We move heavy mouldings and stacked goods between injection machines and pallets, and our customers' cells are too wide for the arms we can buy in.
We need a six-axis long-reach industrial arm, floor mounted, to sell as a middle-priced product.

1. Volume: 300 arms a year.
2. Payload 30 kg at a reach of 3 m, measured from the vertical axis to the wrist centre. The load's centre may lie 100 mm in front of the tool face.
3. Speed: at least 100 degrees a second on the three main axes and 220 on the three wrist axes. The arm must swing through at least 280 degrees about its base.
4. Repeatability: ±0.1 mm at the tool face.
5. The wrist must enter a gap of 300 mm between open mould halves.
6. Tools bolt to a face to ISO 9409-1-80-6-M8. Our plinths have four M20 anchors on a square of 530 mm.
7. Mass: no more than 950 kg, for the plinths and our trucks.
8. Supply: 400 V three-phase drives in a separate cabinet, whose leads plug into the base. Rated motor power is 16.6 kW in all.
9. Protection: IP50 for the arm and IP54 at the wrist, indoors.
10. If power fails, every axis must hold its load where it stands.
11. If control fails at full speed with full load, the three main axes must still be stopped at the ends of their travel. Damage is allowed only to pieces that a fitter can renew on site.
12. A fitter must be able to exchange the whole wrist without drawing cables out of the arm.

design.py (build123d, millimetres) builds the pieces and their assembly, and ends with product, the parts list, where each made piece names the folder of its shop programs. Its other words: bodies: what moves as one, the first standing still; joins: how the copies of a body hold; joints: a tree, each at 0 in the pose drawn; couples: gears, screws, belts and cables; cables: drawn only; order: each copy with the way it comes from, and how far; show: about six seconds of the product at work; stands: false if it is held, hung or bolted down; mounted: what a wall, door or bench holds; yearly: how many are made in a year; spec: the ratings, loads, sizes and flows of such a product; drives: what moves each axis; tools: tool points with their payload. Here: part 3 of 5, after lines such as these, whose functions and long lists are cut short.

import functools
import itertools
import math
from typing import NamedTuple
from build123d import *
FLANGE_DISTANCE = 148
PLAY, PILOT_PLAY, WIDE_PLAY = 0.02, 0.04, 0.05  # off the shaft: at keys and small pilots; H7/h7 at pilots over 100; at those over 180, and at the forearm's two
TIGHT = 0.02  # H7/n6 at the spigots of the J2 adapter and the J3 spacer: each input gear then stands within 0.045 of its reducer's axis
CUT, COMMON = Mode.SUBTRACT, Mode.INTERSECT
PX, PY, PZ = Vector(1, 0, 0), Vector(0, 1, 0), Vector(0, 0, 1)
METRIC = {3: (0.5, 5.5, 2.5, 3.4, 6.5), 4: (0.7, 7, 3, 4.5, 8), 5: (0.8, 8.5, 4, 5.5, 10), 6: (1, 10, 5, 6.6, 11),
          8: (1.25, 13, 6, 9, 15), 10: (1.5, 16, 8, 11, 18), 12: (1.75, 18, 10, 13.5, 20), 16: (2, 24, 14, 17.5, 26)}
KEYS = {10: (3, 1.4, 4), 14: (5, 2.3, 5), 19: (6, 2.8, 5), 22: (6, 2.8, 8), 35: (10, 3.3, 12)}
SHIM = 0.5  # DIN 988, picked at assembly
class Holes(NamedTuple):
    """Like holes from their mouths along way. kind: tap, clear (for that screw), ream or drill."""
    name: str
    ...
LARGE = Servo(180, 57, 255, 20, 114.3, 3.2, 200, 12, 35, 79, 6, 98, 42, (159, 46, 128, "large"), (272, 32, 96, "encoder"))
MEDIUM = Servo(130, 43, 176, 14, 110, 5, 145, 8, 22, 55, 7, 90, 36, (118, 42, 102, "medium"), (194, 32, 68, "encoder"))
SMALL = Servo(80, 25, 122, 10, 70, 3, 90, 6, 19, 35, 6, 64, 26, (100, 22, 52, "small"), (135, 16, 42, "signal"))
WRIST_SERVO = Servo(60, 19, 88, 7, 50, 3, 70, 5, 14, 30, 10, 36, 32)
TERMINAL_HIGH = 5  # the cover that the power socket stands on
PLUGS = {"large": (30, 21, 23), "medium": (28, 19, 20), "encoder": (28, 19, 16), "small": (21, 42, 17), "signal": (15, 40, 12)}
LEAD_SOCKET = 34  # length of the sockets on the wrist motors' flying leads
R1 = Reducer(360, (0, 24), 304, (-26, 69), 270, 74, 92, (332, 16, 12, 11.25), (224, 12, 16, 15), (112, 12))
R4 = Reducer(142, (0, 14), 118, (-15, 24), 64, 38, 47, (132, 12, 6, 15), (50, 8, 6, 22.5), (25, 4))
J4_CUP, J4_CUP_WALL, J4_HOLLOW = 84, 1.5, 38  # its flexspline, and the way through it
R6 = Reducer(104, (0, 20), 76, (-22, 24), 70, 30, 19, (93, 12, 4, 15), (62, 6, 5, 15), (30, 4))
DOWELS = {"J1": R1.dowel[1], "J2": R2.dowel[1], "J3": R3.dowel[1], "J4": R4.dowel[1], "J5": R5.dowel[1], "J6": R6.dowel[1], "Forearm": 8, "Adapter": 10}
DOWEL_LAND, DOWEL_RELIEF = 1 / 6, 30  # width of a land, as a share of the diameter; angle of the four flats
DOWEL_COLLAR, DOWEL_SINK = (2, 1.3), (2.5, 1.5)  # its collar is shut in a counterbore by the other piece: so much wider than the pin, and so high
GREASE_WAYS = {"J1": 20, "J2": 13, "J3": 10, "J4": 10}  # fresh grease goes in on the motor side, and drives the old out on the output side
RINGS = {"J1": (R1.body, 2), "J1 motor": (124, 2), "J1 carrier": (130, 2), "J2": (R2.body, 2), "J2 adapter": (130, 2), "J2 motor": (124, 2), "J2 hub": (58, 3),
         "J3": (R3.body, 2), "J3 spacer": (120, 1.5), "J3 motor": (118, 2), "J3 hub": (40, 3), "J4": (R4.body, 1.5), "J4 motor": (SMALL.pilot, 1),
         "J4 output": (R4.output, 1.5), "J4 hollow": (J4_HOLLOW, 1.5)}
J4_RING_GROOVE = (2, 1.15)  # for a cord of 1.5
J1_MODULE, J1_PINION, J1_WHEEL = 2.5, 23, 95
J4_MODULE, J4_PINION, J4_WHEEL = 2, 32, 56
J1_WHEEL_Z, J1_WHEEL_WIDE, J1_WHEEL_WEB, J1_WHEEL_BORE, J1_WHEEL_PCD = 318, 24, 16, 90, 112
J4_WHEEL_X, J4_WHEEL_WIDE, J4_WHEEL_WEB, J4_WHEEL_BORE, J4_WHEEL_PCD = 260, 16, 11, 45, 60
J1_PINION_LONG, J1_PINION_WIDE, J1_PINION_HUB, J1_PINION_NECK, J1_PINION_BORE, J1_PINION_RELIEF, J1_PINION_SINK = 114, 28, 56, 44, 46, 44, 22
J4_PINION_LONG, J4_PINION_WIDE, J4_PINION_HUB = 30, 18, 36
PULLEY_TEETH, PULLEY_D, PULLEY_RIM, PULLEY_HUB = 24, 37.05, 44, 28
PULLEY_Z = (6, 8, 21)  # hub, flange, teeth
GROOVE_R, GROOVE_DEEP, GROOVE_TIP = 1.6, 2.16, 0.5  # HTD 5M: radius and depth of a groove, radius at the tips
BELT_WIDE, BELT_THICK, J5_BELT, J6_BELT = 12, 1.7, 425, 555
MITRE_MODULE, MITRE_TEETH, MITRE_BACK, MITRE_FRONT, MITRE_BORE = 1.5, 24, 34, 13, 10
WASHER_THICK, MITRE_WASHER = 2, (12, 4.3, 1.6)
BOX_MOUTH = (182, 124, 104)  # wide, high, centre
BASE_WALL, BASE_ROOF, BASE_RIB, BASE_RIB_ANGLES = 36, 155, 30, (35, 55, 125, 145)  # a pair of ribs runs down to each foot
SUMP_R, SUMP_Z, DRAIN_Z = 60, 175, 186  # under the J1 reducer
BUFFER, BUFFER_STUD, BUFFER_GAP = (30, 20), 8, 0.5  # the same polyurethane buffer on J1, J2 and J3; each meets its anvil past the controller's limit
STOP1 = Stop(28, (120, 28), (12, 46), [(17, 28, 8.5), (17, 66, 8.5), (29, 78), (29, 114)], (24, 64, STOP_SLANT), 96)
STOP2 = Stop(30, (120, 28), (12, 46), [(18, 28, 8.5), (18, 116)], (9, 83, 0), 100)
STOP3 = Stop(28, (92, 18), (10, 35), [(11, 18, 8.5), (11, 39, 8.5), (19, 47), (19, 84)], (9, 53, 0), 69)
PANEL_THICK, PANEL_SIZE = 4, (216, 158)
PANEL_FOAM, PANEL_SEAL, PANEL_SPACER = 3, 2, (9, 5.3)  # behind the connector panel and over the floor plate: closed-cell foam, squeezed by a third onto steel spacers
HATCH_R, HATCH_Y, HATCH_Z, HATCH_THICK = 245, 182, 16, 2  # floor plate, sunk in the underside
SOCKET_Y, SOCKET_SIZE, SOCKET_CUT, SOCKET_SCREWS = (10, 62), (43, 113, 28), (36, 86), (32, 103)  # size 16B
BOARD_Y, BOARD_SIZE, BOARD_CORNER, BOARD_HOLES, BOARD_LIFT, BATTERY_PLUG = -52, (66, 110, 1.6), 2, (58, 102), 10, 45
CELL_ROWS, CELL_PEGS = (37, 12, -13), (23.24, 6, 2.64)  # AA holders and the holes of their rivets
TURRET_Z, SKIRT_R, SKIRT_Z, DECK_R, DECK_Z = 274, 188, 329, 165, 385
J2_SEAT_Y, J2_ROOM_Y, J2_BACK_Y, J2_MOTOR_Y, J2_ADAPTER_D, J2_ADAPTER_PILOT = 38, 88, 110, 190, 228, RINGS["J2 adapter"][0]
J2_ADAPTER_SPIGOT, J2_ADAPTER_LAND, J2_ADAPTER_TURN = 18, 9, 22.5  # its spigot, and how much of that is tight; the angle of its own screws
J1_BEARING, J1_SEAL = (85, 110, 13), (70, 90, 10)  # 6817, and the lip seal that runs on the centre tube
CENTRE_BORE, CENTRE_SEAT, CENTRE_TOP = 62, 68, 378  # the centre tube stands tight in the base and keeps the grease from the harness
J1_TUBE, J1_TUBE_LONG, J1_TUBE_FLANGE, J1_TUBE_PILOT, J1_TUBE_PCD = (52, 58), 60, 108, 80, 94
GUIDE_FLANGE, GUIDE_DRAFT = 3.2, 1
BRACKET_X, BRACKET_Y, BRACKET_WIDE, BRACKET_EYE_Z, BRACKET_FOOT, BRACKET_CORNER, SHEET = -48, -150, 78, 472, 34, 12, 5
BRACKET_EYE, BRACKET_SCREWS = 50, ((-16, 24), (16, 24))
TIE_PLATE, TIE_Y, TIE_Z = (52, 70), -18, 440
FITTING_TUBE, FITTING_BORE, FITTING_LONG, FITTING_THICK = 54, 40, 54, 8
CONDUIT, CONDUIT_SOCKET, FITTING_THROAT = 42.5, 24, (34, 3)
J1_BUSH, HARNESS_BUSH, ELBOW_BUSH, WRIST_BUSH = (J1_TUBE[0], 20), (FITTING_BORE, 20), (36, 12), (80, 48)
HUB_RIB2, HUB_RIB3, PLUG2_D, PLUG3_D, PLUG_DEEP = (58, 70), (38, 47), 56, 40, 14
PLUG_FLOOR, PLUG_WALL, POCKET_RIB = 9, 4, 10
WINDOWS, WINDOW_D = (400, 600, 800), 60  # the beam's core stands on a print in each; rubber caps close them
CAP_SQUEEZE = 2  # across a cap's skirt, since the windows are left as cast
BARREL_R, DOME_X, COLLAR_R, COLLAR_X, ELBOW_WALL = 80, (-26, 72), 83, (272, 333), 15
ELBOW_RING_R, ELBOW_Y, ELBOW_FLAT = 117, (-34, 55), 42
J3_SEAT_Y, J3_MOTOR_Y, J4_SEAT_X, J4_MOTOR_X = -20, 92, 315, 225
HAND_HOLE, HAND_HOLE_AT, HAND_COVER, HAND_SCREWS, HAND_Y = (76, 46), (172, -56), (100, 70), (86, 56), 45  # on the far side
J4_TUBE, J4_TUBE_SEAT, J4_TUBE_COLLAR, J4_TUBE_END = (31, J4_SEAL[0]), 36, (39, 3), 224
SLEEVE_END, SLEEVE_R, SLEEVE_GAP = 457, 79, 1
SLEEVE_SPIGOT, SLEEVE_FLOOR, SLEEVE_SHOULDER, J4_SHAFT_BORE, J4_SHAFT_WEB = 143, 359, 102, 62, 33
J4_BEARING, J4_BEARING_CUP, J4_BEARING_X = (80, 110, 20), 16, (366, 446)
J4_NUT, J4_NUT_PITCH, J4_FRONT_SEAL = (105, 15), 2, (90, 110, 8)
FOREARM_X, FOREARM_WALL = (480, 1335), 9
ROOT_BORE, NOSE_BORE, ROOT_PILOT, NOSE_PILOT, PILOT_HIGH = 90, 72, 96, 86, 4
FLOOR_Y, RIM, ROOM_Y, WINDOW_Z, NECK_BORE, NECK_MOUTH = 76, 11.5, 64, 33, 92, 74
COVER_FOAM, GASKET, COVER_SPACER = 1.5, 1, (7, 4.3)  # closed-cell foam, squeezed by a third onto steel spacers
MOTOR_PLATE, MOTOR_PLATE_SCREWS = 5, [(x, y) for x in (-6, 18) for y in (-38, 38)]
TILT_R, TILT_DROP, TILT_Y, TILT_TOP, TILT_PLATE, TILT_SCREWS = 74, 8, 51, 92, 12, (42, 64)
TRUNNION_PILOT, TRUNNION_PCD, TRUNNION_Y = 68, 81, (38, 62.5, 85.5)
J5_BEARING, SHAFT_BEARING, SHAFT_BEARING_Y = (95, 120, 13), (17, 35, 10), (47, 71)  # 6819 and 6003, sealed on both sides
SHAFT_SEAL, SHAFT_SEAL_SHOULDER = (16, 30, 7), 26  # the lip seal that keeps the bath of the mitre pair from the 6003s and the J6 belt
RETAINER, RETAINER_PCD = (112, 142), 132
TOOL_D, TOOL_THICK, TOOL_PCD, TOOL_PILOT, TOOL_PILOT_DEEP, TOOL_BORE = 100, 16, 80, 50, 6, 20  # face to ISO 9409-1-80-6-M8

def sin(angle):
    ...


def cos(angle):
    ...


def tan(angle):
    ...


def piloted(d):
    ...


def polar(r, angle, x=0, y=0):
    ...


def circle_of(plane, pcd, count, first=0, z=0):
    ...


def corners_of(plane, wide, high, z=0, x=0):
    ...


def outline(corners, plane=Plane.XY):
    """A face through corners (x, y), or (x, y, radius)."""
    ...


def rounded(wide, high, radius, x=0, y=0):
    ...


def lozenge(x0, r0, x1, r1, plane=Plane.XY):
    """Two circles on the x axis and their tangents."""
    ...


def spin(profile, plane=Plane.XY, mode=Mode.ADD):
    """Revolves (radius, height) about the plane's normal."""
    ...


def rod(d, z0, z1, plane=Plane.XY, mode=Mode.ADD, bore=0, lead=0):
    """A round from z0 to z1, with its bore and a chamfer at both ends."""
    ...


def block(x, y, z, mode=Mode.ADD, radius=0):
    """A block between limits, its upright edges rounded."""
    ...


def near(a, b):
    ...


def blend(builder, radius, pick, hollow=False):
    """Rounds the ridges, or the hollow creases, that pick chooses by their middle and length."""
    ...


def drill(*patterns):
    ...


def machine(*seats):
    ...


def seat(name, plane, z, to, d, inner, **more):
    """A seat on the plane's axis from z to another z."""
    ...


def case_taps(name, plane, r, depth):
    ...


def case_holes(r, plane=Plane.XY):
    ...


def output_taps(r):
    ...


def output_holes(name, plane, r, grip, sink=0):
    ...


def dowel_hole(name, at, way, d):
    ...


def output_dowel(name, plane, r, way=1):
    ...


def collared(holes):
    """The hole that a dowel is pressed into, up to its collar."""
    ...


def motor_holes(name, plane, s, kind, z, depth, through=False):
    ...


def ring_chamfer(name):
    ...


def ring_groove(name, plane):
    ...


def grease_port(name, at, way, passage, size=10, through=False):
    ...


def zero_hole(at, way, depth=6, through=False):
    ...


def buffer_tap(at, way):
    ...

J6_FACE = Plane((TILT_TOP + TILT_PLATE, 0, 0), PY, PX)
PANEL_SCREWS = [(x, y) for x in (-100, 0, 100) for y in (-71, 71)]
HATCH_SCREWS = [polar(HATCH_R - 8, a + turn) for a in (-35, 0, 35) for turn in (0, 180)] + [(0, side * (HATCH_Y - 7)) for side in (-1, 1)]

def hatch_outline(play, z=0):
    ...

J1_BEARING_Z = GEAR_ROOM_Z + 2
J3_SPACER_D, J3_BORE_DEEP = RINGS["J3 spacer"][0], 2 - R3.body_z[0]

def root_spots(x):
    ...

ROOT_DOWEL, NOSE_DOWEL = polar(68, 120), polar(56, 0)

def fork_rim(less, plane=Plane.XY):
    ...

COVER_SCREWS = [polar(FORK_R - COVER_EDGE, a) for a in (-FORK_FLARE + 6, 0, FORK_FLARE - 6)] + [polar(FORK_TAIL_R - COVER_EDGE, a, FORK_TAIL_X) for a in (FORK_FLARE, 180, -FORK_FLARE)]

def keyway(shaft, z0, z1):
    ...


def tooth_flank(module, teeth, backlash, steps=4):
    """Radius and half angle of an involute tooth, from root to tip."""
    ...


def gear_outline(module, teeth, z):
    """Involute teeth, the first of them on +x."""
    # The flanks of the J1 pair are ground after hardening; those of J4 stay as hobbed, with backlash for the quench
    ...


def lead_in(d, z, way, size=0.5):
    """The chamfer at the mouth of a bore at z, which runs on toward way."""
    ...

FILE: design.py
def make_j1_pinion():
    """Its bore bottoms on the motor shaft; the neck lets the hob and the grinding wheel run out."""
    teeth = J1_PINION_LONG - J1_PINION_WIDE
    with BuildPart() as pinion:
        spin([(0, 0), (J1_PINION_HUB / 2 - 1, 0), (J1_PINION_HUB / 2, 1), (J1_PINION_HUB / 2, J1_PINION_BORE + 6), (J1_PINION_NECK / 2, J1_PINION_BORE + 6), (J1_PINION_NECK / 2, teeth), (0, teeth)])
        extrude(gear_outline(J1_MODULE, J1_PINION, teeth), J1_PINION_WIDE, PZ)
        rod(LARGE.shaft, 0, J1_PINION_BORE, mode=CUT)
        lead_in(LARGE.shaft, 0, 1)
        keyway(LARGE.shaft, 0, J1_PINION_BORE - 5)
        rod(J1_PINION_RELIEF, J1_PINION_BORE - 5, J1_PINION_BORE - 1, mode=CUT)
        rod(METRIC[12][3], 0, J1_PINION_LONG, mode=CUT)
        rod(METRIC[12][4], J1_PINION_LONG - J1_PINION_SINK, J1_PINION_LONG, mode=CUT)
    return pinion.part


def make_j4_pinion():
    teeth = J4_PINION_LONG - J4_PINION_WIDE
    with BuildPart() as pinion:
        rod(J4_PINION_HUB, 0, teeth)
        extrude(gear_outline(J4_MODULE, J4_PINION, teeth), J4_PINION_WIDE, PZ)
        rod(SMALL.shaft, 0, J4_PINION_LONG, mode=CUT)
        lead_in(SMALL.shaft, 0, 1)
        keyway(SMALL.shaft, 0, J4_PINION_LONG)
    return pinion.part


def pulley_outline():
    with BuildSketch() as teeth:
        Circle(PULLEY_D / 2)
        with PolarLocations(PULLEY_D / 2 - GROOVE_DEEP + GROOVE_R, PULLEY_TEETH):
            Circle(GROOVE_R, mode=CUT)
        fillet([v for v in teeth.vertices() if near(Vector(v).length, PULLEY_D / 2) and abs(v.Y) > 0.1], GROOVE_TIP)
    return teeth.face()


def make_pulley():
    hub, flange, end = PULLEY_Z
    with BuildPart() as pulley:
        spin([(0, 0), (PULLEY_HUB / 2, 0), (PULLEY_HUB / 2, hub), (PULLEY_RIM / 2, hub), (PULLEY_RIM / 2, flange), (0, flange)])
        extrude(Plane.XY.offset(flange) * pulley_outline(), end - flange, PZ)
        rod(WRIST_SERVO.shaft, 0, end, mode=CUT)
        lead_in(WRIST_SERVO.shaft, 0, 1)
        keyway(WRIST_SERVO.shaft, 0, end)
    return pulley.part


def make_end_washer():
    """Holds a pulley or pinion against its shoulder, and is the pulley's second flange."""
    with BuildPart() as washer:
        rod(PULLEY_RIM, 0, WASHER_THICK, bore=METRIC[5][3])
    return washer.part


SHAFT_END = FLOOR_Y + WRIST_SERVO.shaft_long
SHAFT_STEPS = [(MITRE_BORE - PLAY, MITRE_FRONT + 1), (SHAFT_SEAL[0], MITRE_BACK + SHIM), (SHAFT_BEARING[0] + 0.01, SHAFT_BEARING_Y[0]), (21, SHAFT_BEARING_Y[0] + SHAFT_BEARING[2]),
               (SHAFT_BEARING[0] + 0.01, SHAFT_BEARING_Y[1]), (WRIST_SERVO.shaft - PLAY, FLOOR_Y + WRIST_SERVO.shoulder)]  # diameter, and where it begins
SHAFT_LEADS, SHAFT_TRACK_END = (0.5, 1.5), SHAFT_BEARING_Y[0] - 1.5  # lengths of the lead-ins of the gear and the seal; from the seal's track a cone leads the inner bearing on
SHAFT_KEYS = [(MITRE_BORE, 25, 12, 1.8), (WRIST_SERVO.shaft, SHAFT_END - 10, 14, 3)]  # shaft, middle, length, depth
SHAFT_TAPS = [Holes("mitre screw", [Vector(0, 0, SHAFT_STEPS[0][1])], PZ, "tap", 4, 9), Holes("pulley screw", [Vector(0, 0, SHAFT_END)], -PZ, "tap", 5, 11)]


def shaft_profile():
    ends = [z for _, z in SHAFT_STEPS[1:]] + [SHAFT_END]
    profile = []
    for k, ((d, z0), z1) in enumerate(zip(SHAFT_STEPS, ends)):
        profile += [(d / 2 - 0.4, z0), (d / 2, z0 + SHAFT_LEADS[k])] if k < 2 else [(d / 2, z0)]
        profile += [(d / 2, z1 - 0.5), (d / 2 - 0.5, z1)] if k > 3 else [(d / 2, SHAFT_TRACK_END if k == 1 else z1)]
    return profile


def key_floor(d, middle, deep):
    return Plane((d / 2 - deep, 0, middle), PZ, PX)


def keyseat(d, middle, long, deep):
    with BuildSketch(key_floor(d, middle, deep)) as slot:
        SlotOverall(long, KEYS[d][0])
    extrude(slot.sketch, deep + 1, mode=CUT)


def make_cross_shaft():
    """Carries the J6 drive along the J5 axis, from its pulley to the mitre pair. The track of its seal is hardened and ground."""
    with BuildPart() as shaft:
        spin([(0, SHAFT_STEPS[0][1]), *shaft_profile(), (0, SHAFT_END)])
        for key in SHAFT_KEYS:
            keyseat(*key)
        drill(*SHAFT_TAPS)
    return shaft.part


# A shim under the circlip takes the end float out of the cross shaft
CLIP_Y, CLIP_THICK, CLIP_GROOVE = SHAFT_BEARING_Y[1] + SHAFT_BEARING[2] + SHIM, 1.5, (37, 1.6)
CLIP_GROOVE_Y = CLIP_Y + CLIP_THICK - CLIP_GROOVE[1], CLIP_Y + CLIP_THICK
TRUNNION_HOLES = Holes("screws", circle_of(Plane.XY, TRUNNION_PCD, 6, 30, FLOOR_Y), -PZ, "clear", 5, FLOOR_Y - TILT_Y, True, 6)
TRUNNION_OUTSIDE = [(TRUNNION_PILOT / 2 - 0.6, TRUNNION_Y[0]), ((TRUNNION_PILOT - PLAY) / 2, TRUNNION_Y[0] + 0.6), ((TRUNNION_PILOT - PLAY) / 2, TILT_Y), (50, TILT_Y), (50, TRUNNION_Y[1]),
                    (J5_BEARING[0] / 2 + 0.01, TRUNNION_Y[1]), (J5_BEARING[0] / 2 + 0.01, FLOOR_Y - 0.6), (J5_BEARING[0] / 2 - 0.6, FLOOR_Y), (24, FLOOR_Y), (24, TRUNNION_Y[2])]
SHAFT_SEAL_Y = TRUNNION_Y[0] + SHAFT_SEAL[2]
TRUNNION_SEAL_SEAT = [(SHAFT_SEAL[1] / 2 + 0.4, TRUNNION_Y[0]), (SHAFT_SEAL[1] / 2, TRUNNION_Y[0] + 1), (SHAFT_SEAL[1] / 2, SHAFT_SEAL_Y), (SHAFT_SEAL_SHOULDER / 2, SHAFT_SEAL_Y)]
TRUNNION_INSIDE = [(SHAFT_SEAL_SHOULDER / 2, SHAFT_BEARING_Y[0]), (SHAFT_BEARING[1] / 2, SHAFT_BEARING_Y[0]), (SHAFT_BEARING[1] / 2, TRUNNION_Y[2] - 0.4), (SHAFT_BEARING[1] / 2 + 0.4, TRUNNION_Y[2])]


def make_trunnion():
    """The far journal of J5, and the housing of the cross shaft with its seal."""
    with BuildPart() as trunnion:
        spin(TRUNNION_OUTSIDE + (TRUNNION_SEAL_SEAT + TRUNNION_INSIDE)[::-1])
        rod(CLIP_GROOVE[0], *CLIP_GROOVE_Y, mode=CUT)
        drill(TRUNNION_HOLES)
    return trunnion.part


SLEEVE_SEAT, SLEEVE_STEP = J4_SEAT_X + R4.flange_z[1], J4_SEAT_X + R4.body_z[1] + 1
SLEEVE_HOLES = case_holes(R4._replace(flange_z=(0, SLEEVE_END - SLEEVE_SEAT)), Plane.XY.offset(SLEEVE_SEAT))._replace(sink=SLEEVE_END - SLEEVE_FLOOR)
SLEEVE_PORT = grease_port("J4 grease outlet", (SLEEVE_R, 0, sum(J4_BEARING_X) / 2), -PX, SLEEVE_R - SLEEVE_SHOULDER / 2 + 1)
SLEEVE_ZERO = zero_hole((SLEEVE_R, 0, SLEEVE_END - 8), -PX)
SLEEVE_REAR = [(SLEEVE_SPIGOT / 2 - 0.5, SLEEVE_SEAT), (SLEEVE_SPIGOT / 2, SLEEVE_SEAT + 0.5), (SLEEVE_SPIGOT / 2, COLLAR_X[1] + 0.5), (SLEEVE_R - 0.5, COLLAR_X[1] + 0.5), (SLEEVE_R, COLLAR_X[1] + 1)]
SLEEVE_FRONT = [(SLEEVE_R, SLEEVE_END - 0.5), (SLEEVE_R - 0.5, SLEEVE_END)]

CUP_R, CUP_BACKS = J4_BEARING[1] / 2 - 0.015, (J4_BEARING_X[0] + J4_BEARING[2], J4_BEARING_X[1] - J4_BEARING[2])  # N7
SLEEVE_FRONT_BORE = [(CUP_R + 1, SLEEVE_END), (CUP_R, SLEEVE_END - 1), (CUP_R, CUP_BACKS[1]), (SLEEVE_SHOULDER / 2, CUP_BACKS[1])]
SLEEVE_REAR_BORE = [(R4.body / 2 + ring_chamfer("J4"), SLEEVE_SEAT), (R4.body / 2, SLEEVE_SEAT + ring_chamfer("J4")), (R4.body / 2, SLEEVE_STEP), (CUP_R + 1, SLEEVE_STEP), (CUP_R + 1, J4_BEARING_X[0]),
                    (CUP_R, J4_BEARING_X[0] + 2), (CUP_R, CUP_BACKS[0]), (SLEEVE_SHOULDER / 2, CUP_BACKS[0])]


def make_j4_sleeve():
    """Stands on the J4 reducer's flange, centred by its body, and carries both bearings of the forearm.
    An O-ring lies in its chamfer. Its screws are drawn up to 13 kN each, and the forearm's peak moment asks 7.3, so the face stays shut."""
    with BuildPart() as sleeve:
        spin(SLEEVE_REAR + SLEEVE_FRONT + SLEEVE_FRONT_BORE + SLEEVE_REAR_BORE[::-1])
        drill(SLEEVE_HOLES, SLEEVE_PORT, SLEEVE_ZERO)
    return sleeve.part


J4_SHAFT_SEAT, J4_SHAFT_END, J4_SHAFT_TIP = J4_SEAT_X + R4.output_z, FOREARM_X[0], FOREARM_X[0] + PILOT_HIGH
J4_SHAFT_START, J4_SHAFT_FLOOR, J4_SHAFT_FLANGE = J4_SHAFT_SEAT - 7, J4_SHAFT_SEAT + J4_SHAFT_WEB, SLEEVE_END + SLEEVE_GAP
J4_SHAFT_BOLTS = output_holes("J4 output screws", Plane.XY.offset(J4_SEAT_X), R4, J4_SHAFT_WEB)
J4_SHAFT_DOWEL = collared(output_dowel("J4 dowel", Plane.XY.offset(J4_SEAT_X), R4))
J4_SHAFT_TAPS = Holes("forearm screws", [Vector(p.Y, p.Z, p.X) for p in root_spots(J4_SHAFT_END)], -PZ, "tap", 10, J4_SHAFT_END - J4_SHAFT_FLANGE, True)
J4_SHAFT_WAYS = Holes("ways to the case screws", [Vector(p.X, p.Y, J4_SHAFT_END) for p in SLEEVE_HOLES.spots], -PZ, "drill", METRIC[6][4], J4_SHAFT_END - J4_SHAFT_FLANGE, True)
J4_SHAFT_PIN = dowel_hole("forearm dowel", (*ROOT_DOWEL, J4_SHAFT_END), -PZ, DOWELS["Forearm"])
J4_SHAFT_ZERO = zero_hole((SLEEVE_R, 0, J4_SHAFT_FLANGE + 11), -PX)
# The front cone is tight on its seat; the rear one slides, for the nut to preload the pair
J4_REAR_SEAT, J4_FRONT_SEAT = piloted(J4_BEARING[0]) / 2, J4_BEARING[0] / 2 + 0.01
J4_RELIEF = (J4_BEARING[0] - 1.5 * J4_NUT_PITCH, J4_BEARING_X[0] - 2, J4_BEARING_X[0] + 2)  # run-out of the nut's thread: diameter, from, to
J4_SHAFT_JOURNAL = [(J4_REAR_SEAT - 1.5, J4_SHAFT_START), (J4_REAR_SEAT, J4_SHAFT_START + 1.5), (J4_REAR_SEAT, CUP_BACKS[1] - 2), (J4_FRONT_SEAT, CUP_BACKS[1]), (J4_FRONT_SEAT, J4_BEARING_X[1]),
                    (J4_FRONT_SEAL[0] / 2 - 0.5, J4_BEARING_X[1]), (J4_FRONT_SEAL[0] / 2, J4_BEARING_X[1] + 1.5), (J4_FRONT_SEAL[0] / 2, J4_SHAFT_FLANGE), (SLEEVE_R - 0.5, J4_SHAFT_FLANGE)]
J4_SHAFT_RIM = [(SLEEVE_R, J4_SHAFT_FLANGE + 0.5), (SLEEVE_R, J4_SHAFT_END - 0.5), (SLEEVE_R - 0.5, J4_SHAFT_END), ((ROOT_PILOT - WIDE_PLAY) / 2, J4_SHAFT_END),
                ((ROOT_PILOT - WIDE_PLAY) / 2, J4_SHAFT_TIP - 0.6), (ROOT_PILOT / 2 - 0.6, J4_SHAFT_TIP)]
J4_SHAFT_ROOM = [(J4_SHAFT_BORE / 2 + 2, J4_SHAFT_TIP), (J4_SHAFT_BORE / 2, J4_SHAFT_TIP - 2), (J4_SHAFT_BORE / 2, J4_SHAFT_FLOOR), (J4_TUBE_SEAT / 2 + 0.5, J4_SHAFT_FLOOR), (J4_TUBE_SEAT / 2, J4_SHAFT_FLOOR - 0.5)]
# One O-ring lies round the flexspline's boss and one round its hollow, so that the screw holes between them stay dry; thread locker seals the screws
J4_SHAFT_GROOVE = (R4.output + 2 * J4_RING_GROOVE[1], J4_SHAFT_SEAT - 2 - J4_RING_GROOVE[0], J4_SHAFT_SEAT - 2)  # diameter, from, to
J4_SHAFT_RECESS = (J4_HOLLOW / 2 + RINGS["J4 hollow"][1], J4_SHAFT_SEAT + J4_RING_GROOVE[1])  # radius, floor
J4_SHAFT_PILOT = [(R4.output / 2 + 0.6, J4_SHAFT_START), (R4.output / 2, J4_SHAFT_START + 0.6), (R4.output / 2, J4_SHAFT_SEAT), (J4_SHAFT_RECESS[0], J4_SHAFT_SEAT), J4_SHAFT_RECESS,
                  (J4_TUBE_SEAT / 2, J4_SHAFT_RECESS[1])]


def make_j4_shaft():
    """Joins the J4 reducer's flexspline to the forearm; its flange carries on the black sleeve."""
    with BuildPart() as shaft:
        spin(J4_SHAFT_JOURNAL + J4_SHAFT_RIM + J4_SHAFT_ROOM + J4_SHAFT_PILOT[::-1])
        rod(J4_BEARING[0] + 2, *J4_RELIEF[1:], mode=CUT, bore=J4_RELIEF[0])
        rod(*J4_SHAFT_GROOVE, mode=CUT)
        drill(J4_SHAFT_BOLTS, J4_SHAFT_DOWEL, J4_SHAFT_TAPS, J4_SHAFT_WAYS, J4_SHAFT_PIN, J4_SHAFT_ZERO)
    return shaft.part


J4_TUBE_TOP = J4_SHAFT_FLOOR + J4_TUBE_COLLAR[1]
J4_TUBE_OUTSIDE = [(J4_TUBE[1] / 2 - 0.6, J4_TUBE_END), (J4_TUBE[1] / 2, J4_TUBE_END + 2), (J4_TUBE[1] / 2, J4_SHAFT_SEAT + 5), (J4_TUBE_SEAT / 2 + 0.02, J4_SHAFT_SEAT + 8),
                   (J4_TUBE_SEAT / 2 + 0.02, J4_SHAFT_FLOOR), (J4_TUBE_COLLAR[0] / 2, J4_SHAFT_FLOOR), (J4_TUBE_COLLAR[0] / 2, J4_TUBE_TOP)]
CENTRE_OUTSIDE = [(CENTRE_SEAT / 2 - 0.5, BASE_ROOF), (CENTRE_SEAT / 2 + 0.03, BASE_ROOF + 2), (CENTRE_SEAT / 2 + 0.03, SUMP_Z), (J1_SEAL[0] / 2, SUMP_Z),
                  (J1_SEAL[0] / 2, CENTRE_TOP - 3), (J1_SEAL[0] / 2 - 1, CENTRE_TOP)]
TUBE_MOUTH = 0.8


def cable_tube(outside, bore):
    """A steel tube for the harness, both mouths eased."""
    with BuildPart() as tube:
        spin([(bore / 2, outside[0][1]), *outside, (bore / 2, outside[-1][1])])
        lead_in(bore, outside[0][1], 1, TUBE_MOUTH)
        lead_in(bore, outside[-1][1], -1, TUBE_MOUTH)
    return tube.part


def make_j4_guide_tube():
    """Tight in the J4 shaft, and through the lip seal in the elbow's bulkhead: no grease reaches the harness."""
    return cable_tube(J4_TUBE_OUTSIDE, J4_TUBE[0])


def make_j1_centre_tube():
    return cable_tube(CENTRE_OUTSIDE, CENTRE_BORE)


J2_ADAPTER_LONG, J3_SPACER_LONG = J2_MOTOR_Y - J2_BACK_Y, J3_MOTOR_Y - ELBOW_Y[1]
J2_ADAPTER_TAPS = motor_holes("motor screws", Plane.XY, LARGE, "tap", 0, 24)
J2_ADAPTER_SCREWS = Holes("adapter screws", circle_of(Plane.XY, LARGE.pcd, 4, J2_ADAPTER_TURN), -PZ, "clear", 12, J2_ADAPTER_LONG, True, 12.5)
J2_ADAPTER_DOWEL = dowel_hole("dowel", (LARGE.pcd / 2, 0, -J2_ADAPTER_LONG), PZ, DOWELS["Adapter"])
J2_ADAPTER_GROOVE = ring_groove("J2 motor", Plane.XY)
J2_ADAPTER_PORT = grease_port("J2 grease inlet", (0, -J2_ADAPTER_D / 2, -J2_ADAPTER_LONG / 2), PY, 60)
J2_ADAPTER_BACK = -J2_ADAPTER_LONG - J2_ADAPTER_SPIGOT
J2_ADAPTER_NOSE = [(J2_ADAPTER_PILOT / 2 - 0.6, J2_ADAPTER_BACK), (J2_ADAPTER_PILOT / 2 - 0.05, J2_ADAPTER_BACK + 0.6), (J2_ADAPTER_PILOT / 2 - 0.05, -J2_ADAPTER_LONG - J2_ADAPTER_LAND - 1),
                   ((J2_ADAPTER_PILOT + TIGHT) / 2, -J2_ADAPTER_LONG - J2_ADAPTER_LAND), ((J2_ADAPTER_PILOT + TIGHT) / 2, -J2_ADAPTER_LONG)]
J2_ADAPTER_OUTSIDE = [(J2_ADAPTER_D / 2 - 2, -J2_ADAPTER_LONG), (J2_ADAPTER_D / 2, 2 - J2_ADAPTER_LONG), (J2_ADAPTER_D / 2, -2), (J2_ADAPTER_D / 2 - 2, 0)]


def make_j2_motor_adapter():
    """It slides in on the front half of its spigot and is clocked by a dowel; its own four screws then draw it home. The motor comes off without it."""
    with BuildPart() as adapter:
        spin([(LARGE.pilot / 2, J2_ADAPTER_BACK), *J2_ADAPTER_NOSE, *J2_ADAPTER_OUTSIDE, (LARGE.pilot / 2, 0)])
        lead_in(LARGE.pilot, 0, -1)
        machine(J2_ADAPTER_GROOVE)
        drill(J2_ADAPTER_TAPS, J2_ADAPTER_SCREWS, J2_ADAPTER_DOWEL, J2_ADAPTER_PORT)
    return adapter.part


J3_SPACER_HOLES = motor_holes("motor screws", Plane.XY, MEDIUM, "clear", 0, J3_SPACER_LONG, True)
J3_SPACER_CORNER, J3_SPACER_PILOT = 10, 6
J3_SPACER_PORT = grease_port("J3 grease inlet", (-MEDIUM.frame / 2, 0, -J3_SPACER_LONG / 2), PX, (MEDIUM.frame - MEDIUM.pilot) / 2 + 0.5, through=True)
J3_SPACER_GROOVE = ring_groove("J3 motor", Plane.XY)


def make_j3_motor_spacer():
    half, back = MEDIUM.frame / 2, -J3_SPACER_LONG - J3_SPACER_PILOT
    with BuildPart() as spacer:
        block((-half, half), (-half, half), (-J3_SPACER_LONG, 0), radius=J3_SPACER_CORNER)
        rod(J3_SPACER_D + TIGHT, back, -J3_SPACER_LONG / 2, lead=0.6)
        rod(MEDIUM.pilot, back, 0, mode=CUT)
        lead_in(MEDIUM.pilot, 0, -1, 0.8)
        machine(J3_SPACER_GROOVE)
        drill(J3_SPACER_HOLES, J3_SPACER_PORT)
    return spacer.part


def plug_outside(d):
    r = d / 2 + 0.04
    return [(r - 0.6, -PLUG_DEEP), (r, 0.6 - PLUG_DEEP), (r, 0), (d / 2 + 3, 0), (d / 2 + 3, 1.5), (d / 2 + 2, 2.5)]


PLUG_PORT = grease_port("grease outlet", (0, 0, PLUG_FLOOR - PLUG_DEEP), -PZ, PLUG_FLOOR, through=True)


def plug_inside(d):
    r, floor = d / 2 - PLUG_WALL, PLUG_FLOOR - PLUG_DEEP
    return [(r + 1, plug_outside(d)[-1][1]), (r, 1.5), (r, floor)]


def hub_plug(d):
    """A cup that closes the output side of a reducer, with the grease outlet in its floor."""
    with BuildPart() as plug:
        spin([(0, -PLUG_DEEP), *plug_outside(d), *plug_inside(d), (0, PLUG_FLOOR - PLUG_DEEP)])
        drill(PLUG_PORT)
    return plug.part


def make_j2_hub_plug():
    return hub_plug(PLUG2_D)


def make_j3_hub_plug():
    return hub_plug(PLUG3_D)


TOOL_BACK = R6.output_z - 2
TOOL_FACE = FLANGE_DISTANCE - TILT_TOP - TILT_PLATE
TOOL_SCREWS = output_holes("J6 output screws", Plane.XY, R6, TOOL_FACE - R6.output_z - 6, 6)
TOOL_DOWEL = collared(output_dowel("J6 dowel", Plane.XY, R6))
TOOL_TAPS = Holes("tool screws", circle_of(Plane.XY, TOOL_PCD, 6, 0, TOOL_FACE), -PZ, "tap", 8, TOOL_THICK, True)
TOOL_PIN = Holes("tool dowel", [Vector(*polar(TOOL_PCD / 2, 90), TOOL_FACE)], -PZ, "ream", 8, 8)
TOOL_HOLES = [TOOL_SCREWS, TOOL_DOWEL, TOOL_TAPS, TOOL_PIN]


def make_tool_flange():
    with BuildPart() as flange:
        rod(TOOL_D, TOOL_BACK, TOOL_FACE, lead=1, bore=TOOL_BORE)
        rod(TOOL_PILOT, TOOL_FACE - TOOL_PILOT_DEEP, TOOL_FACE, mode=CUT)
        lead_in(TOOL_PILOT, TOOL_FACE, -1, 0.4)
        rod(R6.output, TOOL_BACK, R6.output_z, mode=CUT)
        lead_in(R6.output, TOOL_BACK, 1, 0.4)
        drill(*TOOL_HOLES)
    return flange.part


# ================================================================ milled, cut and printed pieces
J6_PLATE_SCREWS = Holes("plate screws", corners_of(Plane.XY, 2 * TILT_SCREWS[0], 2 * TILT_SCREWS[1]), -PZ, "clear", 6, TILT_PLATE, True, 6.5)
J6_PLATE_TAPS = case_taps("J6 case screws", Plane.XY, R6, TILT_PLATE)._replace(through=True)
J6_PLATE_BORE = seat("reducer pilot", Plane.XY, 0, -TILT_PLATE - 0.5, R6.body, 0, lead=0.8, fit=True, over=0.5)
J6_PLATE_ZERO = zero_hole((0, TILT_R - 10, 0), -PZ)  # its partner is the dowel hole of the tool flange


def make_j6_plate():
    with BuildPart() as plate:
        block((-TILT_Y - 1, TILT_Y + 1), (-TILT_R, TILT_R), (-TILT_PLATE, 0), radius=3)
        machine(J6_PLATE_BORE)
        drill(J6_PLATE_SCREWS, J6_PLATE_TAPS, J6_PLATE_ZERO)
    return plate.part


def stop_screws(stop):
    m, y = stop.screws
    return Holes("screws", [Vector(0, side * y, stop.foot[1]) for side in (-1, 1)], -PZ, "clear", m, stop.foot[1], True)


def buffer_taps(stop):
    y, _, slant = stop.head
    return [buffer_tap((0, side * y, stop.buffer_z), (-sin(slant), -side * cos(slant), 0)) for side in (-1, 1)]


def stop_outline(stop, x):
    foot = (stop.foot[0] - 0.1) / 2
    half = [(foot - 1, 0), (foot, 1), (foot, stop.foot[1]), *stop.post]
    return outline(half + [(-y, *rest) for y, *rest in half[::-1]], Plane.YZ.offset(x))


def stop_head(stop):
    """The head seen from above, drawn on past both sides."""
    y, z, slant = stop.head
    x = stop.thick / 2 + 2
    return outline([(a * x, b * (y - a * x * tan(slant))) for a, b in ((-1, -1), (1, -1), (1, 1), (-1, 1))], Plane.XY.offset(z))


def stop_block(stop):
    with BuildPart() as post:
        extrude(stop_outline(stop, 0), stop.thick / 2, both=True)
        with BuildSketch(Plane.XY.offset(stop.head[1])):
            Rectangle(stop.foot[0], stop.foot[0])
            add(Pos(0, 0, -stop.head[1]) * stop_head(stop), mode=CUT)
        extrude(amount=stop.post[-1][1], mode=CUT)
        drill(stop_screws(stop), *buffer_taps(stop))
    return post.part


def make_stop_block():
    return stop_block(STOP1)


def make_j2_stop_block():
    return stop_block(STOP2)


def make_j3_stop_block():
    return stop_block(STOP3)


def flat_piece(rim, thick, rounds=(), windows=()):
    """Sheet from z = 0 up: its rim, round holes (x, y, d) and windows."""
    with BuildPart() as sheet:
        with BuildSketch():
            add(rim)
            for x, y, d in rounds:
                with Locations((x, y)):
                    Circle(d / 2, mode=CUT)
            for window in windows:
                add(window, mode=CUT)
        extrude(amount=thick, dir=PZ)
    return sheet.part


def disc(d):
    return Face(Wire.make_circle(d / 2))


SOCKET_SPOTS = [p for y in SOCKET_Y for p in corners_of(Plane.XY, *SOCKET_SCREWS, x=y)]
PANEL_SOCKET_TAPS = Holes("connector screws", SOCKET_SPOTS, PZ, "tap", 4, PANEL_THICK, True)
PANEL_STANDOFFS = Holes("standoffs", corners_of(Plane.XY, *BOARD_HOLES, x=BOARD_Y), PZ, "drill", 4.2, PANEL_THICK, True)


def panel_blank():
    return flat_piece(rounded(*PANEL_SIZE, 6), PANEL_THICK, [(x, y, METRIC[5][3]) for x, y in PANEL_SCREWS], [rounded(*SOCKET_CUT, 3, y) for y in SOCKET_Y])


def make_connector_panel():
    with BuildPart() as panel:
        add(panel_blank())
        drill(PANEL_SOCKET_TAPS, PANEL_STANDOFFS)
    return panel.part


def make_panel_gasket():
    return flat_piece(rounded(*PANEL_SIZE, 6), PANEL_FOAM, [(x, y, PANEL_SPACER[0] - 0.5) for x, y in PANEL_SCREWS], [rounded(*BOX_MOUTH[:2], 8)])


def make_floor_plate():
    return flat_piece(hatch_outline(0), HATCH_THICK, [(x, y, METRIC[5][3]) for x, y in HATCH_SCREWS])


def make_floor_gasket():
    return flat_piece(hatch_outline(0), PANEL_FOAM, [(x, y, PANEL_SPACER[0] - 0.5) for x, y in HATCH_SCREWS], [hatch_outline(-15)])


def make_elbow_cover():
    """Two of these close the hand hole, and pinch the waist of the elbow bush between them."""
    wide, high = HAND_COVER
    with BuildSketch() as half:
        add(outline([(-wide / 2, 0.2), (wide / 2, 0.2), (wide / 2, high / 2, 8), (-wide / 2, high / 2, 8)]))
        Circle(ELBOW_BUSH[0] / 2, mode=CUT)
    return flat_piece(half.face(), PANEL_THICK, [(p.X, p.Y, METRIC[5][3]) for p in corners_of(Plane.XY, *HAND_SCREWS)[:2]])


def make_cover_gasket():
    return flat_piece(fork_rim(0), COVER_FOAM, [(x, y, COVER_SPACER[0] - 0.4) for x, y in COVER_SCREWS], [fork_rim(RIM + 1)])


def make_bearing_retainer():
    return flat_piece(disc(RETAINER[1]), WASHER_THICK, [(0, 0, RETAINER[0])] + [(p.X, p.Y, METRIC[4][3]) for p in circle_of(Plane.XY, RETAINER_PCD, 4, 45)])


MOTOR_PLATE_TAPS = motor_holes("motor screws", Plane.XY.offset(MOTOR_PLATE), WRIST_SERVO, "tap", 0, MOTOR_PLATE, True)


def motor_plate_blank():
    """The slots let the motor slide to tension its belt."""
    rim = outline([(-30.5, -24), (-30.5, 24), (-12, 45), (30.5, 45), (30.5, -45), (-12, -45)])
    slots = [lozenge(-1.5, METRIC[4][3] / 2, 1.5, METRIC[4][3] / 2, Plane((x, y, 0))) for x, y in MOTOR_PLATE_SCREWS]
    return flat_piece(rim, MOTOR_PLATE, [(0, 0, WRIST_SERVO.pilot + 0.4)], slots)


def make_motor_plate():
    with BuildPart() as plate:
        add(motor_plate_blank())
        drill(MOTOR_PLATE_TAPS)
    return plate.part


def make_tie_plate():
    """Its slots take the ties of hoses and leads that the user adds."""
    return flat_piece(rounded(*TIE_PLATE, 4), SHEET, [(-12, y, METRIC[5][3]) for y in (-16, 2)], [rounded(10, 5, 2, x, 29) for x in (-12, 12)])


BRACKET_HIGH = BRACKET_EYE_Z - DECK_Z
BRACKET_FITTING_PCD = 64
BRACKET_TAPS = Holes("fitting screws", circle_of(Plane((0, 0, BRACKET_HIGH), PX, -PY), BRACKET_FITTING_PCD, 4, 45), PY, "tap", 4, SHEET, True)


def make_conduit_bracket():
    """From the deck at z = 0, its upright face at y = 0."""
    top = BRACKET_HIGH + BRACKET_WIDE / 2
    with BuildPart() as bracket:
        section = [(0, 0, 2 * SHEET), (BRACKET_FOOT, 0), (BRACKET_FOOT, SHEET), (SHEET, SHEET, SHEET), (SHEET, top), (0, top)]
        extrude(outline(section, Plane.YZ), BRACKET_WIDE / 2, both=True)
        blend(bracket, BRACKET_CORNER, lambda at, long: near(at.Z, top) and near(long, SHEET))
        rod(BRACKET_EYE, -1, SHEET + 1, Plane((0, 0, BRACKET_HIGH), PX, PY), CUT)
        with Locations(*[(x, y, SHEET) for x, y in BRACKET_SCREWS]):
            Hole(METRIC[6][3] / 2, SHEET)
        drill(BRACKET_TAPS)
    return bracket.part


def make_j1_guide_tube():
    """Holds the J1 bush and leads the harness into the centre tube; its flange lies on z = 0, and both mouths are rounded."""
    inner, outer, taper, pilot, rim = J1_TUBE[0] / 2, J1_TUBE[1] / 2, J1_TUBE_LONG * tan(GUIDE_DRAFT), J1_TUBE_PILOT / 2, J1_TUBE_FLANGE / 2
    with BuildPart() as guide:
        spin([(inner, GUIDE_FLANGE, 5), (inner - taper, -J1_TUBE_LONG, 1.4), (outer - taper, -J1_TUBE_LONG, 1.4), (outer, 0),
              (pilot - 2.6, 0), (pilot - 2.5, -4), (pilot - 0.3, -4), (pilot - 0.2, 0), (rim - 0.1, 0), (rim, GUIDE_FLANGE)])
        drill(Holes("screws", circle_of(Plane.XY, J1_TUBE_PCD, 2, 90, GUIDE_FLANGE), -PZ, "clear", 4, GUIDE_FLANGE, True))
    return guide.part


def make_battery_board():
    """Keeps the turn counters of the six encoders alive."""
    pegs = [(side * CELL_PEGS[0], y - side * CELL_PEGS[1], CELL_PEGS[2]) for y in CELL_ROWS for side in (-1, 1)]
    return flat_piece(rounded(*BOARD_SIZE[:2], BOARD_CORNER), BOARD_SIZE[2], pegs + [(p.X, p.Y, 3.2) for p in corners_of(Plane.XY, *BOARD_HOLES)])


# ================================================================ bought units
def keyed_end(shaft, shoulder, end, long=None, loose=()):
    """A shaft end toward -z, with its tapped centre and its fitted key; loose: the sizes of a keyseat in place of that key."""
    wide, deep, m = KEYS[shaft]
    r, long = (shaft - PLAY) / 2, long or shoulder - end - 6
    spin([(0, shoulder), (r, shoulder), (r, end + 0.5), (r - 0.5, end), (0, end)])
    if loose:
        keyseat(shaft, *loose)
    else:
        with BuildSketch(Plane((0, 0, end + 3 + (shaft > 20) * 3 + long / 2), PZ, PX)) as key:
            SlotOverall(long, wide - PLAY)
        extrude(key.sketch, shaft / 2 + deep - 0.3)
    drill(end_tap(shaft, end))


def end_tap(shaft, end):
    return Holes("end screw", [Vector(0, 0, end)], PZ, "tap", KEYS[shaft][2], 2.4 * KEYS[shaft][2])


def servo_holes(s):
    return motor_holes("screws", Plane.XY, s, "clear", s.flange, s.flange, True)


def socket_plane(socket):
    return Plane((socket[2], 0, socket[0]), PZ, PX)


def plug_tap(plug, plane):
    return Holes("socket", [plane.origin], -plane.z_dir, "tap", PLUGS[plug][2], 4, True, fine=1)


def sockets_of(s, on_cap):
    return [socket for socket in (s.power, s.signal) if socket and (socket[0] > s.length) == on_cap]


def servo_socket(socket, root):
    rod(socket[1], root - socket[2], 0, socket_plane(socket), lead=socket[1] / 20)
    drill(plug_tap(socket[3], socket_plane(socket)))


def servo_stator(s):
    half, notch = s.frame / 2, s.frame / 20
    quarter = [(half, s.flat, notch / 3), (s.flat + notch, s.flat), (s.flat, s.flat + notch), (s.flat, half, notch / 3)]
    section = [(x * cos(a) - y * sin(a), x * sin(a) + y * cos(a), *r) for a in (0, 90, 180, 270) for x, y, *r in quarter]
    with BuildPart() as stator:
        block((-half, half), (-half, half), (0, s.flange), radius=s.frame / 9)
        extrude(outline(section), s.length, PZ)
        rod(piloted(s.pilot), -s.pilot_high, 0, lead=0.5)
        # Shaft bores, air gap and the room of the brake
        journal = s.shaft / 2 + 2.55
        spin([(0, -s.pilot_high), (journal, -s.pilot_high), (journal, 0.14 * s.length), (0.26 * s.frame, 0.14 * s.length), (0.26 * s.frame, 0.66 * s.length), (journal, 0.66 * s.length),
              (journal, 0.72 * s.length), (0.36 * s.frame, 0.72 * s.length), (0.36 * s.frame, 0.94 * s.length), (journal, 0.94 * s.length), (journal, s.length), (0, s.length)], mode=CUT)
        for socket in sockets_of(s, False):
            wide = socket[1] / 2 + TERMINAL_HIGH
            block((half - 4, half + TERMINAL_HIGH), (-wide, wide), (socket[0] - wide, s.length - 3), radius=2)
            servo_socket(socket, half - 4)
        drill(servo_holes(s))
    return stator.part


def servo_rotor(s):
    journal = s.shaft / 2 + 2.5
    with BuildPart() as rotor:
        spin([(0, -s.shoulder), (journal - 1, -s.shoulder), (journal - 1, -s.pilot_high), (journal, -s.pilot_high), (journal, 0.14 * s.length + 0.1), (0.26 * s.frame - 0.8, 0.14 * s.length + 0.1),
              (0.26 * s.frame - 0.8, 0.66 * s.length - 0.1), (journal, 0.66 * s.length - 0.1), (journal, 0.74 * s.length), (0.3 * s.frame, 0.74 * s.length), (0.3 * s.frame, 0.77 * s.length),
              (journal, 0.77 * s.length), (journal, s.length + 5), (0.26 * s.cap, s.length + 5), (0.26 * s.cap, s.length + 7), (0, s.length + 7)])
        keyed_end(s.shaft, -s.shoulder, -s.shaft_long, {35: 34, 22: 32}.get(s.shaft))
    return rotor.part


def servo_brake(s):
    with BuildPart() as brake:
        rod(0.72 * s.frame, 0.77 * s.length + 0.3, 0.94 * s.length, bore=s.shaft + 8)
    return brake.part


def servo_encoder(s):
    with BuildPart() as encoder:
        spin([(0.32 * s.cap, s.length), (s.cap / 2, s.length), (s.cap / 2, s.length + s.cap_long, s.cap / 16), (0, s.length + s.cap_long), (0, s.length + 9), (0.32 * s.cap, s.length + 9)])
        for socket in sockets_of(s, True):
            servo_socket(socket, 0.4 * s.cap)
    return encoder.part


def make_plug(size):
    """A keyed round plug, drawn home by its coupling thread; those of J1 to J3 take their cable from the side."""
    d, high, thread = PLUGS[size]
    with BuildPart() as plug:
        rod(d, 0, high, lead=d / 15)
        rod(thread, -3.5, 0)
    return plug.part


def make_lead_socket(size):
    """The end of a wrist motor's flying lead; its plug stands on z = 0."""
    with BuildPart() as socket:
        rod(PLUGS[size][0], -LEAD_SOCKET, 0, lead=1)
        drill(plug_tap(size, Plane.XY))
    return socket.part


def grease_ways(d, size):
    """The gaps by which grease passes a reducer from end to end."""
    for p in circle_of(Plane.XY, d, 3, 60):
        rod(size, -100, 100, Plane(p), CUT)


def race(r):
    """The radius at which the output turns in the case."""
    return max(r.output / 2 - 8, (r.output_ring[0] + r.output_ring[2]) / 2 + 1)


def reducer_case(r, tail=None, ways=0):
    """The pin ring or rigid spline with the outer race of the output bearing; tail: diameter and end of what stands behind the pilot."""
    inner, (z0, z1) = race(r), r.body_z
    with BuildPart() as case:
        rod(piloted(r.body), z0, r.flange_z[1] if r.nose else z1, lead=0.5)
        rod(r.flange, *r.flange_z, lead=0.5)
        if r.nose:
            rod(r.nose, 0, z1, lead=0.5)
        if tail:
            rod(tail[0], tail[1], z0, lead=1)
        spin([(0, z0 + 5), (inner, z0 + 5), (inner, z1 - 12), (inner + 4, z1 - 12), (inner + 4, z1 - 5), (inner, z1 - 5), (inner, z1), (0, z1)], mode=CUT)
        rod(r.bore, -100, z1, mode=CUT)
        if ways:
            grease_ways(r.bore, ways)
        drill(case_holes(r))
    return case.part


def reducer_output(r, ways=0):
    inner, (z0, z1) = race(r) - 0.05, r.body_z
    with BuildPart() as output:
        spin([(r.bore / 2, z0 + 6), (inner, z0 + 6), (inner, z1 - 11.95), (inner + 4, z1 - 11.95), (inner + 4, z1 - 5.05), (inner, z1 - 5.05), (inner, z1 + 0.5),
              (piloted(r.output) / 2, z1 + 0.5), (piloted(r.output) / 2, r.output_z - 0.5), (r.output / 2 - 0.5, r.output_z), (r.bore / 2, r.output_z)])
        if ways:
            grease_ways(r.bore, ways)
        drill(output_taps(r), output_dowel("dowel", Plane.XY, r, -1))
    return output.part


def make_j4_spline():
    """The rigid spline of J4, with the bearing of its input."""
    z0, z1 = R4.body_z
    with BuildPart() as case:
        rod(piloted(R4.body), z0, z1, lead=0.5, bore=R4.bore)
        rod(R4.flange, *R4.flange_z, lead=0.5, bore=R4.bore)
        rod(J4_CUP, z0 + 5, z1, mode=CUT)
        grease_ways(J4_CUP, GREASE_WAYS["J4"])
        drill(case_holes(R4))
    return case.part


def make_j4_flexspline():
    r, mouth, floor, boss = J4_CUP / 2 - 0.05, R4.body_z[0] + 7, R4.body_z[1] - 1, piloted(R4.output) / 2
    with BuildPart() as cup:
        spin([(r - J4_CUP_WALL, mouth), (r, mouth), (r, floor + J4_CUP_WALL), (boss, floor + J4_CUP_WALL), (boss, R4.output_z - 0.5), (boss - 0.5, R4.output_z),
              (J4_HOLLOW / 2, R4.output_z), (J4_HOLLOW / 2, floor), (r - J4_CUP_WALL, floor)])
        drill(output_taps(R4), output_dowel("dowel", Plane.XY, R4, -1))
    return cup.part


J1_INPUT_TAPS = Holes("gear screws", circle_of(Plane.XY, J1_WHEEL_PCD, 6, 0, TURRET_Z - J1_WHEEL_Z), PZ, "tap", 8, 14, True)
J4_INPUT_TAPS = Holes("gear screws", circle_of(Plane.XY, J4_WHEEL_PCD, 6, 0, J4_WHEEL_X - J4_SEAT_X), PZ, "tap", 5, 10, True)


def make_j1_input():
    gear, bearing, bore = TURRET_Z - J1_WHEEL_Z, TURRET_Z - J1_BEARING_Z, J1_SEAL[0] / 2 + 1.5
    pilot, journal, rim, end = piloted(J1_WHEEL_BORE) / 2, J1_BEARING[0] / 2 + 0.01, J1_WHEEL_PCD / 2 + 10, bearing - J1_BEARING[2]
    with BuildPart() as sleeve:
        spin([(bore, 60), (R1.bore / 2 - 0.05, 60), (R1.bore / 2 - 0.05, gear + 14), (rim, gear + 14), (rim, gear), (pilot, gear), (pilot, bearing), (journal, bearing),
              (journal, end + 1), (journal - 1, end), (bore, end)])
        drill(J1_INPUT_TAPS)
    return sleeve.part


def make_j4_input():
    gear = J4_WHEEL_X - J4_SEAT_X
    with BuildPart() as shaft:
        rod(piloted(J4_WHEEL_BORE), gear - J4_WHEEL_WEB - 1, gear, bore=J4_HOLLOW, lead=0.5)
        rod(72, gear, gear + 10, bore=J4_HOLLOW)
        rod(R4.bore - 0.1, gear, 0, bore=J4_HOLLOW)
        rod(J4_CUP - 2 * J4_CUP_WALL - 0.2, -6, 12, bore=J4_HOLLOW)
        drill(J4_INPUT_TAPS)
    return shaft.part

def input_gear(s, r, nose):
    """The input of a solid cycloidal reducer, in the motor's frame: bored for the motor shaft, and drawn onto it from the output side."""
    end, m = -s.shaft_long, KEYS[s.shaft][2]
    with BuildPart() as gear:
        spin([(0, end + 46), (s.shaft / 2 + 9, end + 46), (s.shaft / 2 + 9, end - 6), (r.bore / 2 - 0.05, end - 9), (r.bore / 2 - 0.05, end - nose), (0, end - nose)])
        rod(s.shaft, end, 0, mode=CUT)
        keyway(s.shaft, end, 0)
        rod(METRIC[m][3], end - nose, 0, mode=CUT)
    return gear.part


def wave_shaft(r, shaft, shoulder, end, loose=()):
    """The wave generator on its input shaft."""
    with BuildPart() as wave:
        rod(r.bore - 0.1, shoulder + 2, r.output_z - 6)
        rod(shaft + 3, shoulder, shoulder + 2)
        keyed_end(shaft, shoulder, end, loose=loose)
    return wave.part


def make_j6_input():
    """Its key comes out, for the shim to pass."""
    _, middle, long, deep = SHAFT_KEYS[0]
    face_x = J6_FACE.origin.X
    return wave_shaft(R6, MITRE_BORE, MITRE_BACK + SHIM - face_x, MITRE_FRONT + 1 - face_x, (middle - face_x, long, deep))


def make_mitre_gear():
    """Straight teeth, the cone's apex at the origin."""
    cone, pitch = MITRE_MODULE * MITRE_TEETH / 2 / sin(45), MITRE_MODULE * MITRE_TEETH / 2
    flank, rim = tooth_flank(MITRE_MODULE, MITRE_TEETH / cos(45), 0.1, 3), []
    for k in range(MITRE_TEETH):
        for r, half in [(r, -h) for r, h in flank] + flank[::-1]:
            rim.append(polar(r * cos(45) / (2 * pitch - r * sin(45)), 360 * k / MITRE_TEETH + half / cos(45)))
    heel, toe = (lambda r: (r * cos(45), 2 * pitch - r * sin(45))), 0.72
    tip, root = heel(cone + MITRE_MODULE + 0.1), heel(cone - 2 * MITRE_MODULE)
    with BuildPart() as gear:
        loft([outline([(x * z, y * z) for x, y in rim], Plane.XY.offset(z)) for z in (11, 22)], ruled=True)
        spin([(0, root[1]), root, tip, (tip[0] * toe, tip[1] * toe), (11.5, MITRE_FRONT + 1.4), (9, MITRE_FRONT), (0, MITRE_FRONT)], mode=COMMON)
        rod(26, root[1] - 1, MITRE_BACK, lead=0.5)
        rod(MITRE_BORE, 0, MITRE_BACK, mode=CUT)
        keyway(MITRE_BORE, 0, MITRE_BACK)
    return gear.part


def make_belt(centres):
    # Its back only: the teeth lie in the pulleys' grooves
    with BuildPart() as belt:
        with BuildSketch():
            with Locations((-centres / 2, 0)):
                SlotCenterToCenter(centres, PULLEY_D + 2 * BELT_THICK)
                SlotCenterToCenter(centres, PULLEY_D + PLAY, mode=CUT)
        extrude(amount=BELT_WIDE)
    return belt.part


def bearing_ring(size, outer, balls=True):
    # The balls of the large bearings are drawn as one band round the inner ring, in the raceway of the outer
    bore, outside, wide = size
    middle = bore + (outside - bore) * 0.32
    with BuildPart() as ring:
        rod(outside, 0, wide, bore=middle + 0.1, lead=0.3) if outer else rod(middle, 0, wide, bore=bore)
        if balls:
            rod(middle + 6 + 0.1 * outer, 0.3 * wide - 0.05 * outer, 0.7 * wide + 0.05 * outer, mode=CUT if outer else Mode.ADD, bore=middle - 1)
    return ring.part


def taper_ring(outer):
    """The cone of a J4 bearing with its rollers, its back on z = 0; or the cup."""
    bore, outside, wide = (J4_BEARING[0] / 2, J4_BEARING[1] / 2, J4_BEARING[2])
    big, small, mouth = outside - 3, outside - 7, wide - J4_BEARING_CUP
    with BuildPart() as ring:
        spin([(big + 0.05, mouth), (outside, mouth), (outside, wide), (small + 0.05, wide)] if outer else [(bore, 0), (big, 0), (big, mouth), (small, wide), (bore, wide)])
    return ring.part


def make_lock_nut():
    """It is turned by pins in its face, and locks itself on the thread's flanks."""
    with BuildPart() as nut:
        rod(J4_NUT[0], 0, J4_NUT[1], bore=J4_BEARING[0], lead=1)
        drill(Holes("pin holes", circle_of(Plane.XY, J4_NUT[0] - 12, 4), PZ, "drill", 5, 6))
    return nut.part


def make_lip_seal(size):
    bore, outside, wide = size
    with BuildPart() as seal:
        spin([(outside / 2, 0), (outside / 2, wide), (bore / 2 + 1, wide), (bore / 2 - 0.2, wide / 3), (bore / 2 + 1.5, wide / 6), (bore / 2 + 2.5, wide - 2), (outside / 2 - 2, wide - 2), (outside / 2 - 2, 0)])
    return seal.part


def make_o_ring(name):
    bore, cord = RINGS[name]
    with BuildPart() as ring:
        Torus((bore + cord) / 2, cord / 2)
    return ring.part


@functools.cache
def screw(m, long):
    """ISO 4762."""
    _, head, key, _, _ = METRIC[m]
    tip = min(0.12 * m, 0.6)
    with BuildPart() as cap:
        spin([(0, -long), (m / 2 - tip, -long), (m / 2, tip - long), (m / 2, 0), (head / 2, 0), (head / 2, 0.9 * m), (head / 2 - 0.09 * m, m), (0, m)])
        with BuildSketch(Plane.XY.offset(m)):
            RegularPolygon(key / 2, 6, major_radius=False)
        extrude(amount=-0.55 * m, mode=CUT)
    return cap.part


@functools.cache
def dowel(d):
    """A diamond pin whose collar stands on z = 0: a round shank that is pressed in, and a head that is relieved toward both ends of x."""
    shank, head, land, lead = (d + TIGHT) / 2, (d - PILOT_PLAY) / 2, DOWEL_LAND * d / 2, d / 10
    collar, neck, tip, crest = (d + DOWEL_COLLAR[0]) / 2, DOWEL_COLLAR[1], d + 1, math.sqrt(head**2 - land**2)
    with BuildPart() as pin:
        spin([(0, -d), (shank - lead, -d), (shank, lead - d), (shank, 0), (collar, 0), (collar, neck), (head, neck), (head, tip - lead), (head - lead, tip), (0, tip)])
        for side in (-1, 1):
            relief = [(0, crest + land / tan(DOWEL_RELIEF)), (land + crest * tan(DOWEL_RELIEF), 0), (0, -crest - land / tan(DOWEL_RELIEF)), (d, -d), (d, d)]
            extrude(outline([(side * x, y) for x, y in relief], Plane.XY.offset(neck)), d, PZ, mode=CUT)
    return pin.part


def ring_piece(d, bore, thick):
    with BuildPart() as ring:
        rod(d, 0, thick, bore=bore)
    return ring.part


def make_key(shaft, middle, long, deep):
    """In its keyseat."""
    wide = KEYS[shaft][0]
    with BuildPart() as key:
        with BuildSketch(key_floor(shaft, middle, deep)):
            SlotOverall(long, wide)
        extrude(amount=wide)
    return key.part


def make_circlip():
    """DIN 472."""
    with BuildPart() as clip:
        rod(CLIP_GROOVE[0], 0, CLIP_THICK, bore=31)
        block((0, 20), (-3, 3), (0, CLIP_THICK), CUT)
    return clip.part


def make_grease_plug(d=10):
    """DIN 906."""
    with BuildPart() as plug:
        rod(d, -7, 1, lead=0.5)
        with BuildSketch(Plane.XY.offset(1)):
            RegularPolygon(d / 4, 6, major_radius=False)
        extrude(amount=-4, mode=CUT)
    return plug.part


def make_buffer():
    with BuildPart() as buffer:
        spin([(0, -BUFFER_STUD), (4, -BUFFER_STUD), (4, 0), (BUFFER[0] / 2, 0), (BUFFER[0] / 2, BUFFER[1], 3), (0, BUFFER[1])])
    return buffer.part


def make_core_cap():
    r, skirt = WINDOW_D / 2, (WINDOW_D + CAP_SQUEEZE) / 2
    with BuildPart() as plug:
        spin([(r - 4, -12), (r - 1, -12), (skirt, -9), (skirt, 0), (r + 4, 0), (r + 4, 3, 2), (0, 3), (0, 0), (r - 4, 0)])
    return plug.part


BUSH_DEEP = CONDUIT_SOCKET + FITTING_THROAT[1] + HARNESS_BUSH[1] / 2  # from a fitting's mouth to the middle of its bush


def fitting_bore(mouth, back):
    """From the mouth back: the conduit's socket, and the chamber of the bush between its two shoulders."""
    socket, throat, chamber = CONDUIT / 2, FITTING_THROAT[0] / 2, HARNESS_BUSH[0] / 2
    floor, front, rear = mouth - CONDUIT_SOCKET, mouth - BUSH_DEEP + HARNESS_BUSH[1] / 2, mouth - BUSH_DEEP - HARNESS_BUSH[1] / 2
    return [(socket + 1, mouth), (socket, mouth - 1), (socket, floor), (throat, floor), (throat, front), (chamber, front), (chamber, rear), (throat, rear), (throat, back, 1.5)]


def fitting_screws(pcd, m, first, sink=0):
    return Holes("screws", circle_of(Plane.XY, pcd, 4, first, FITTING_THICK), -PZ, "clear", m, FITTING_THICK, True, sink)
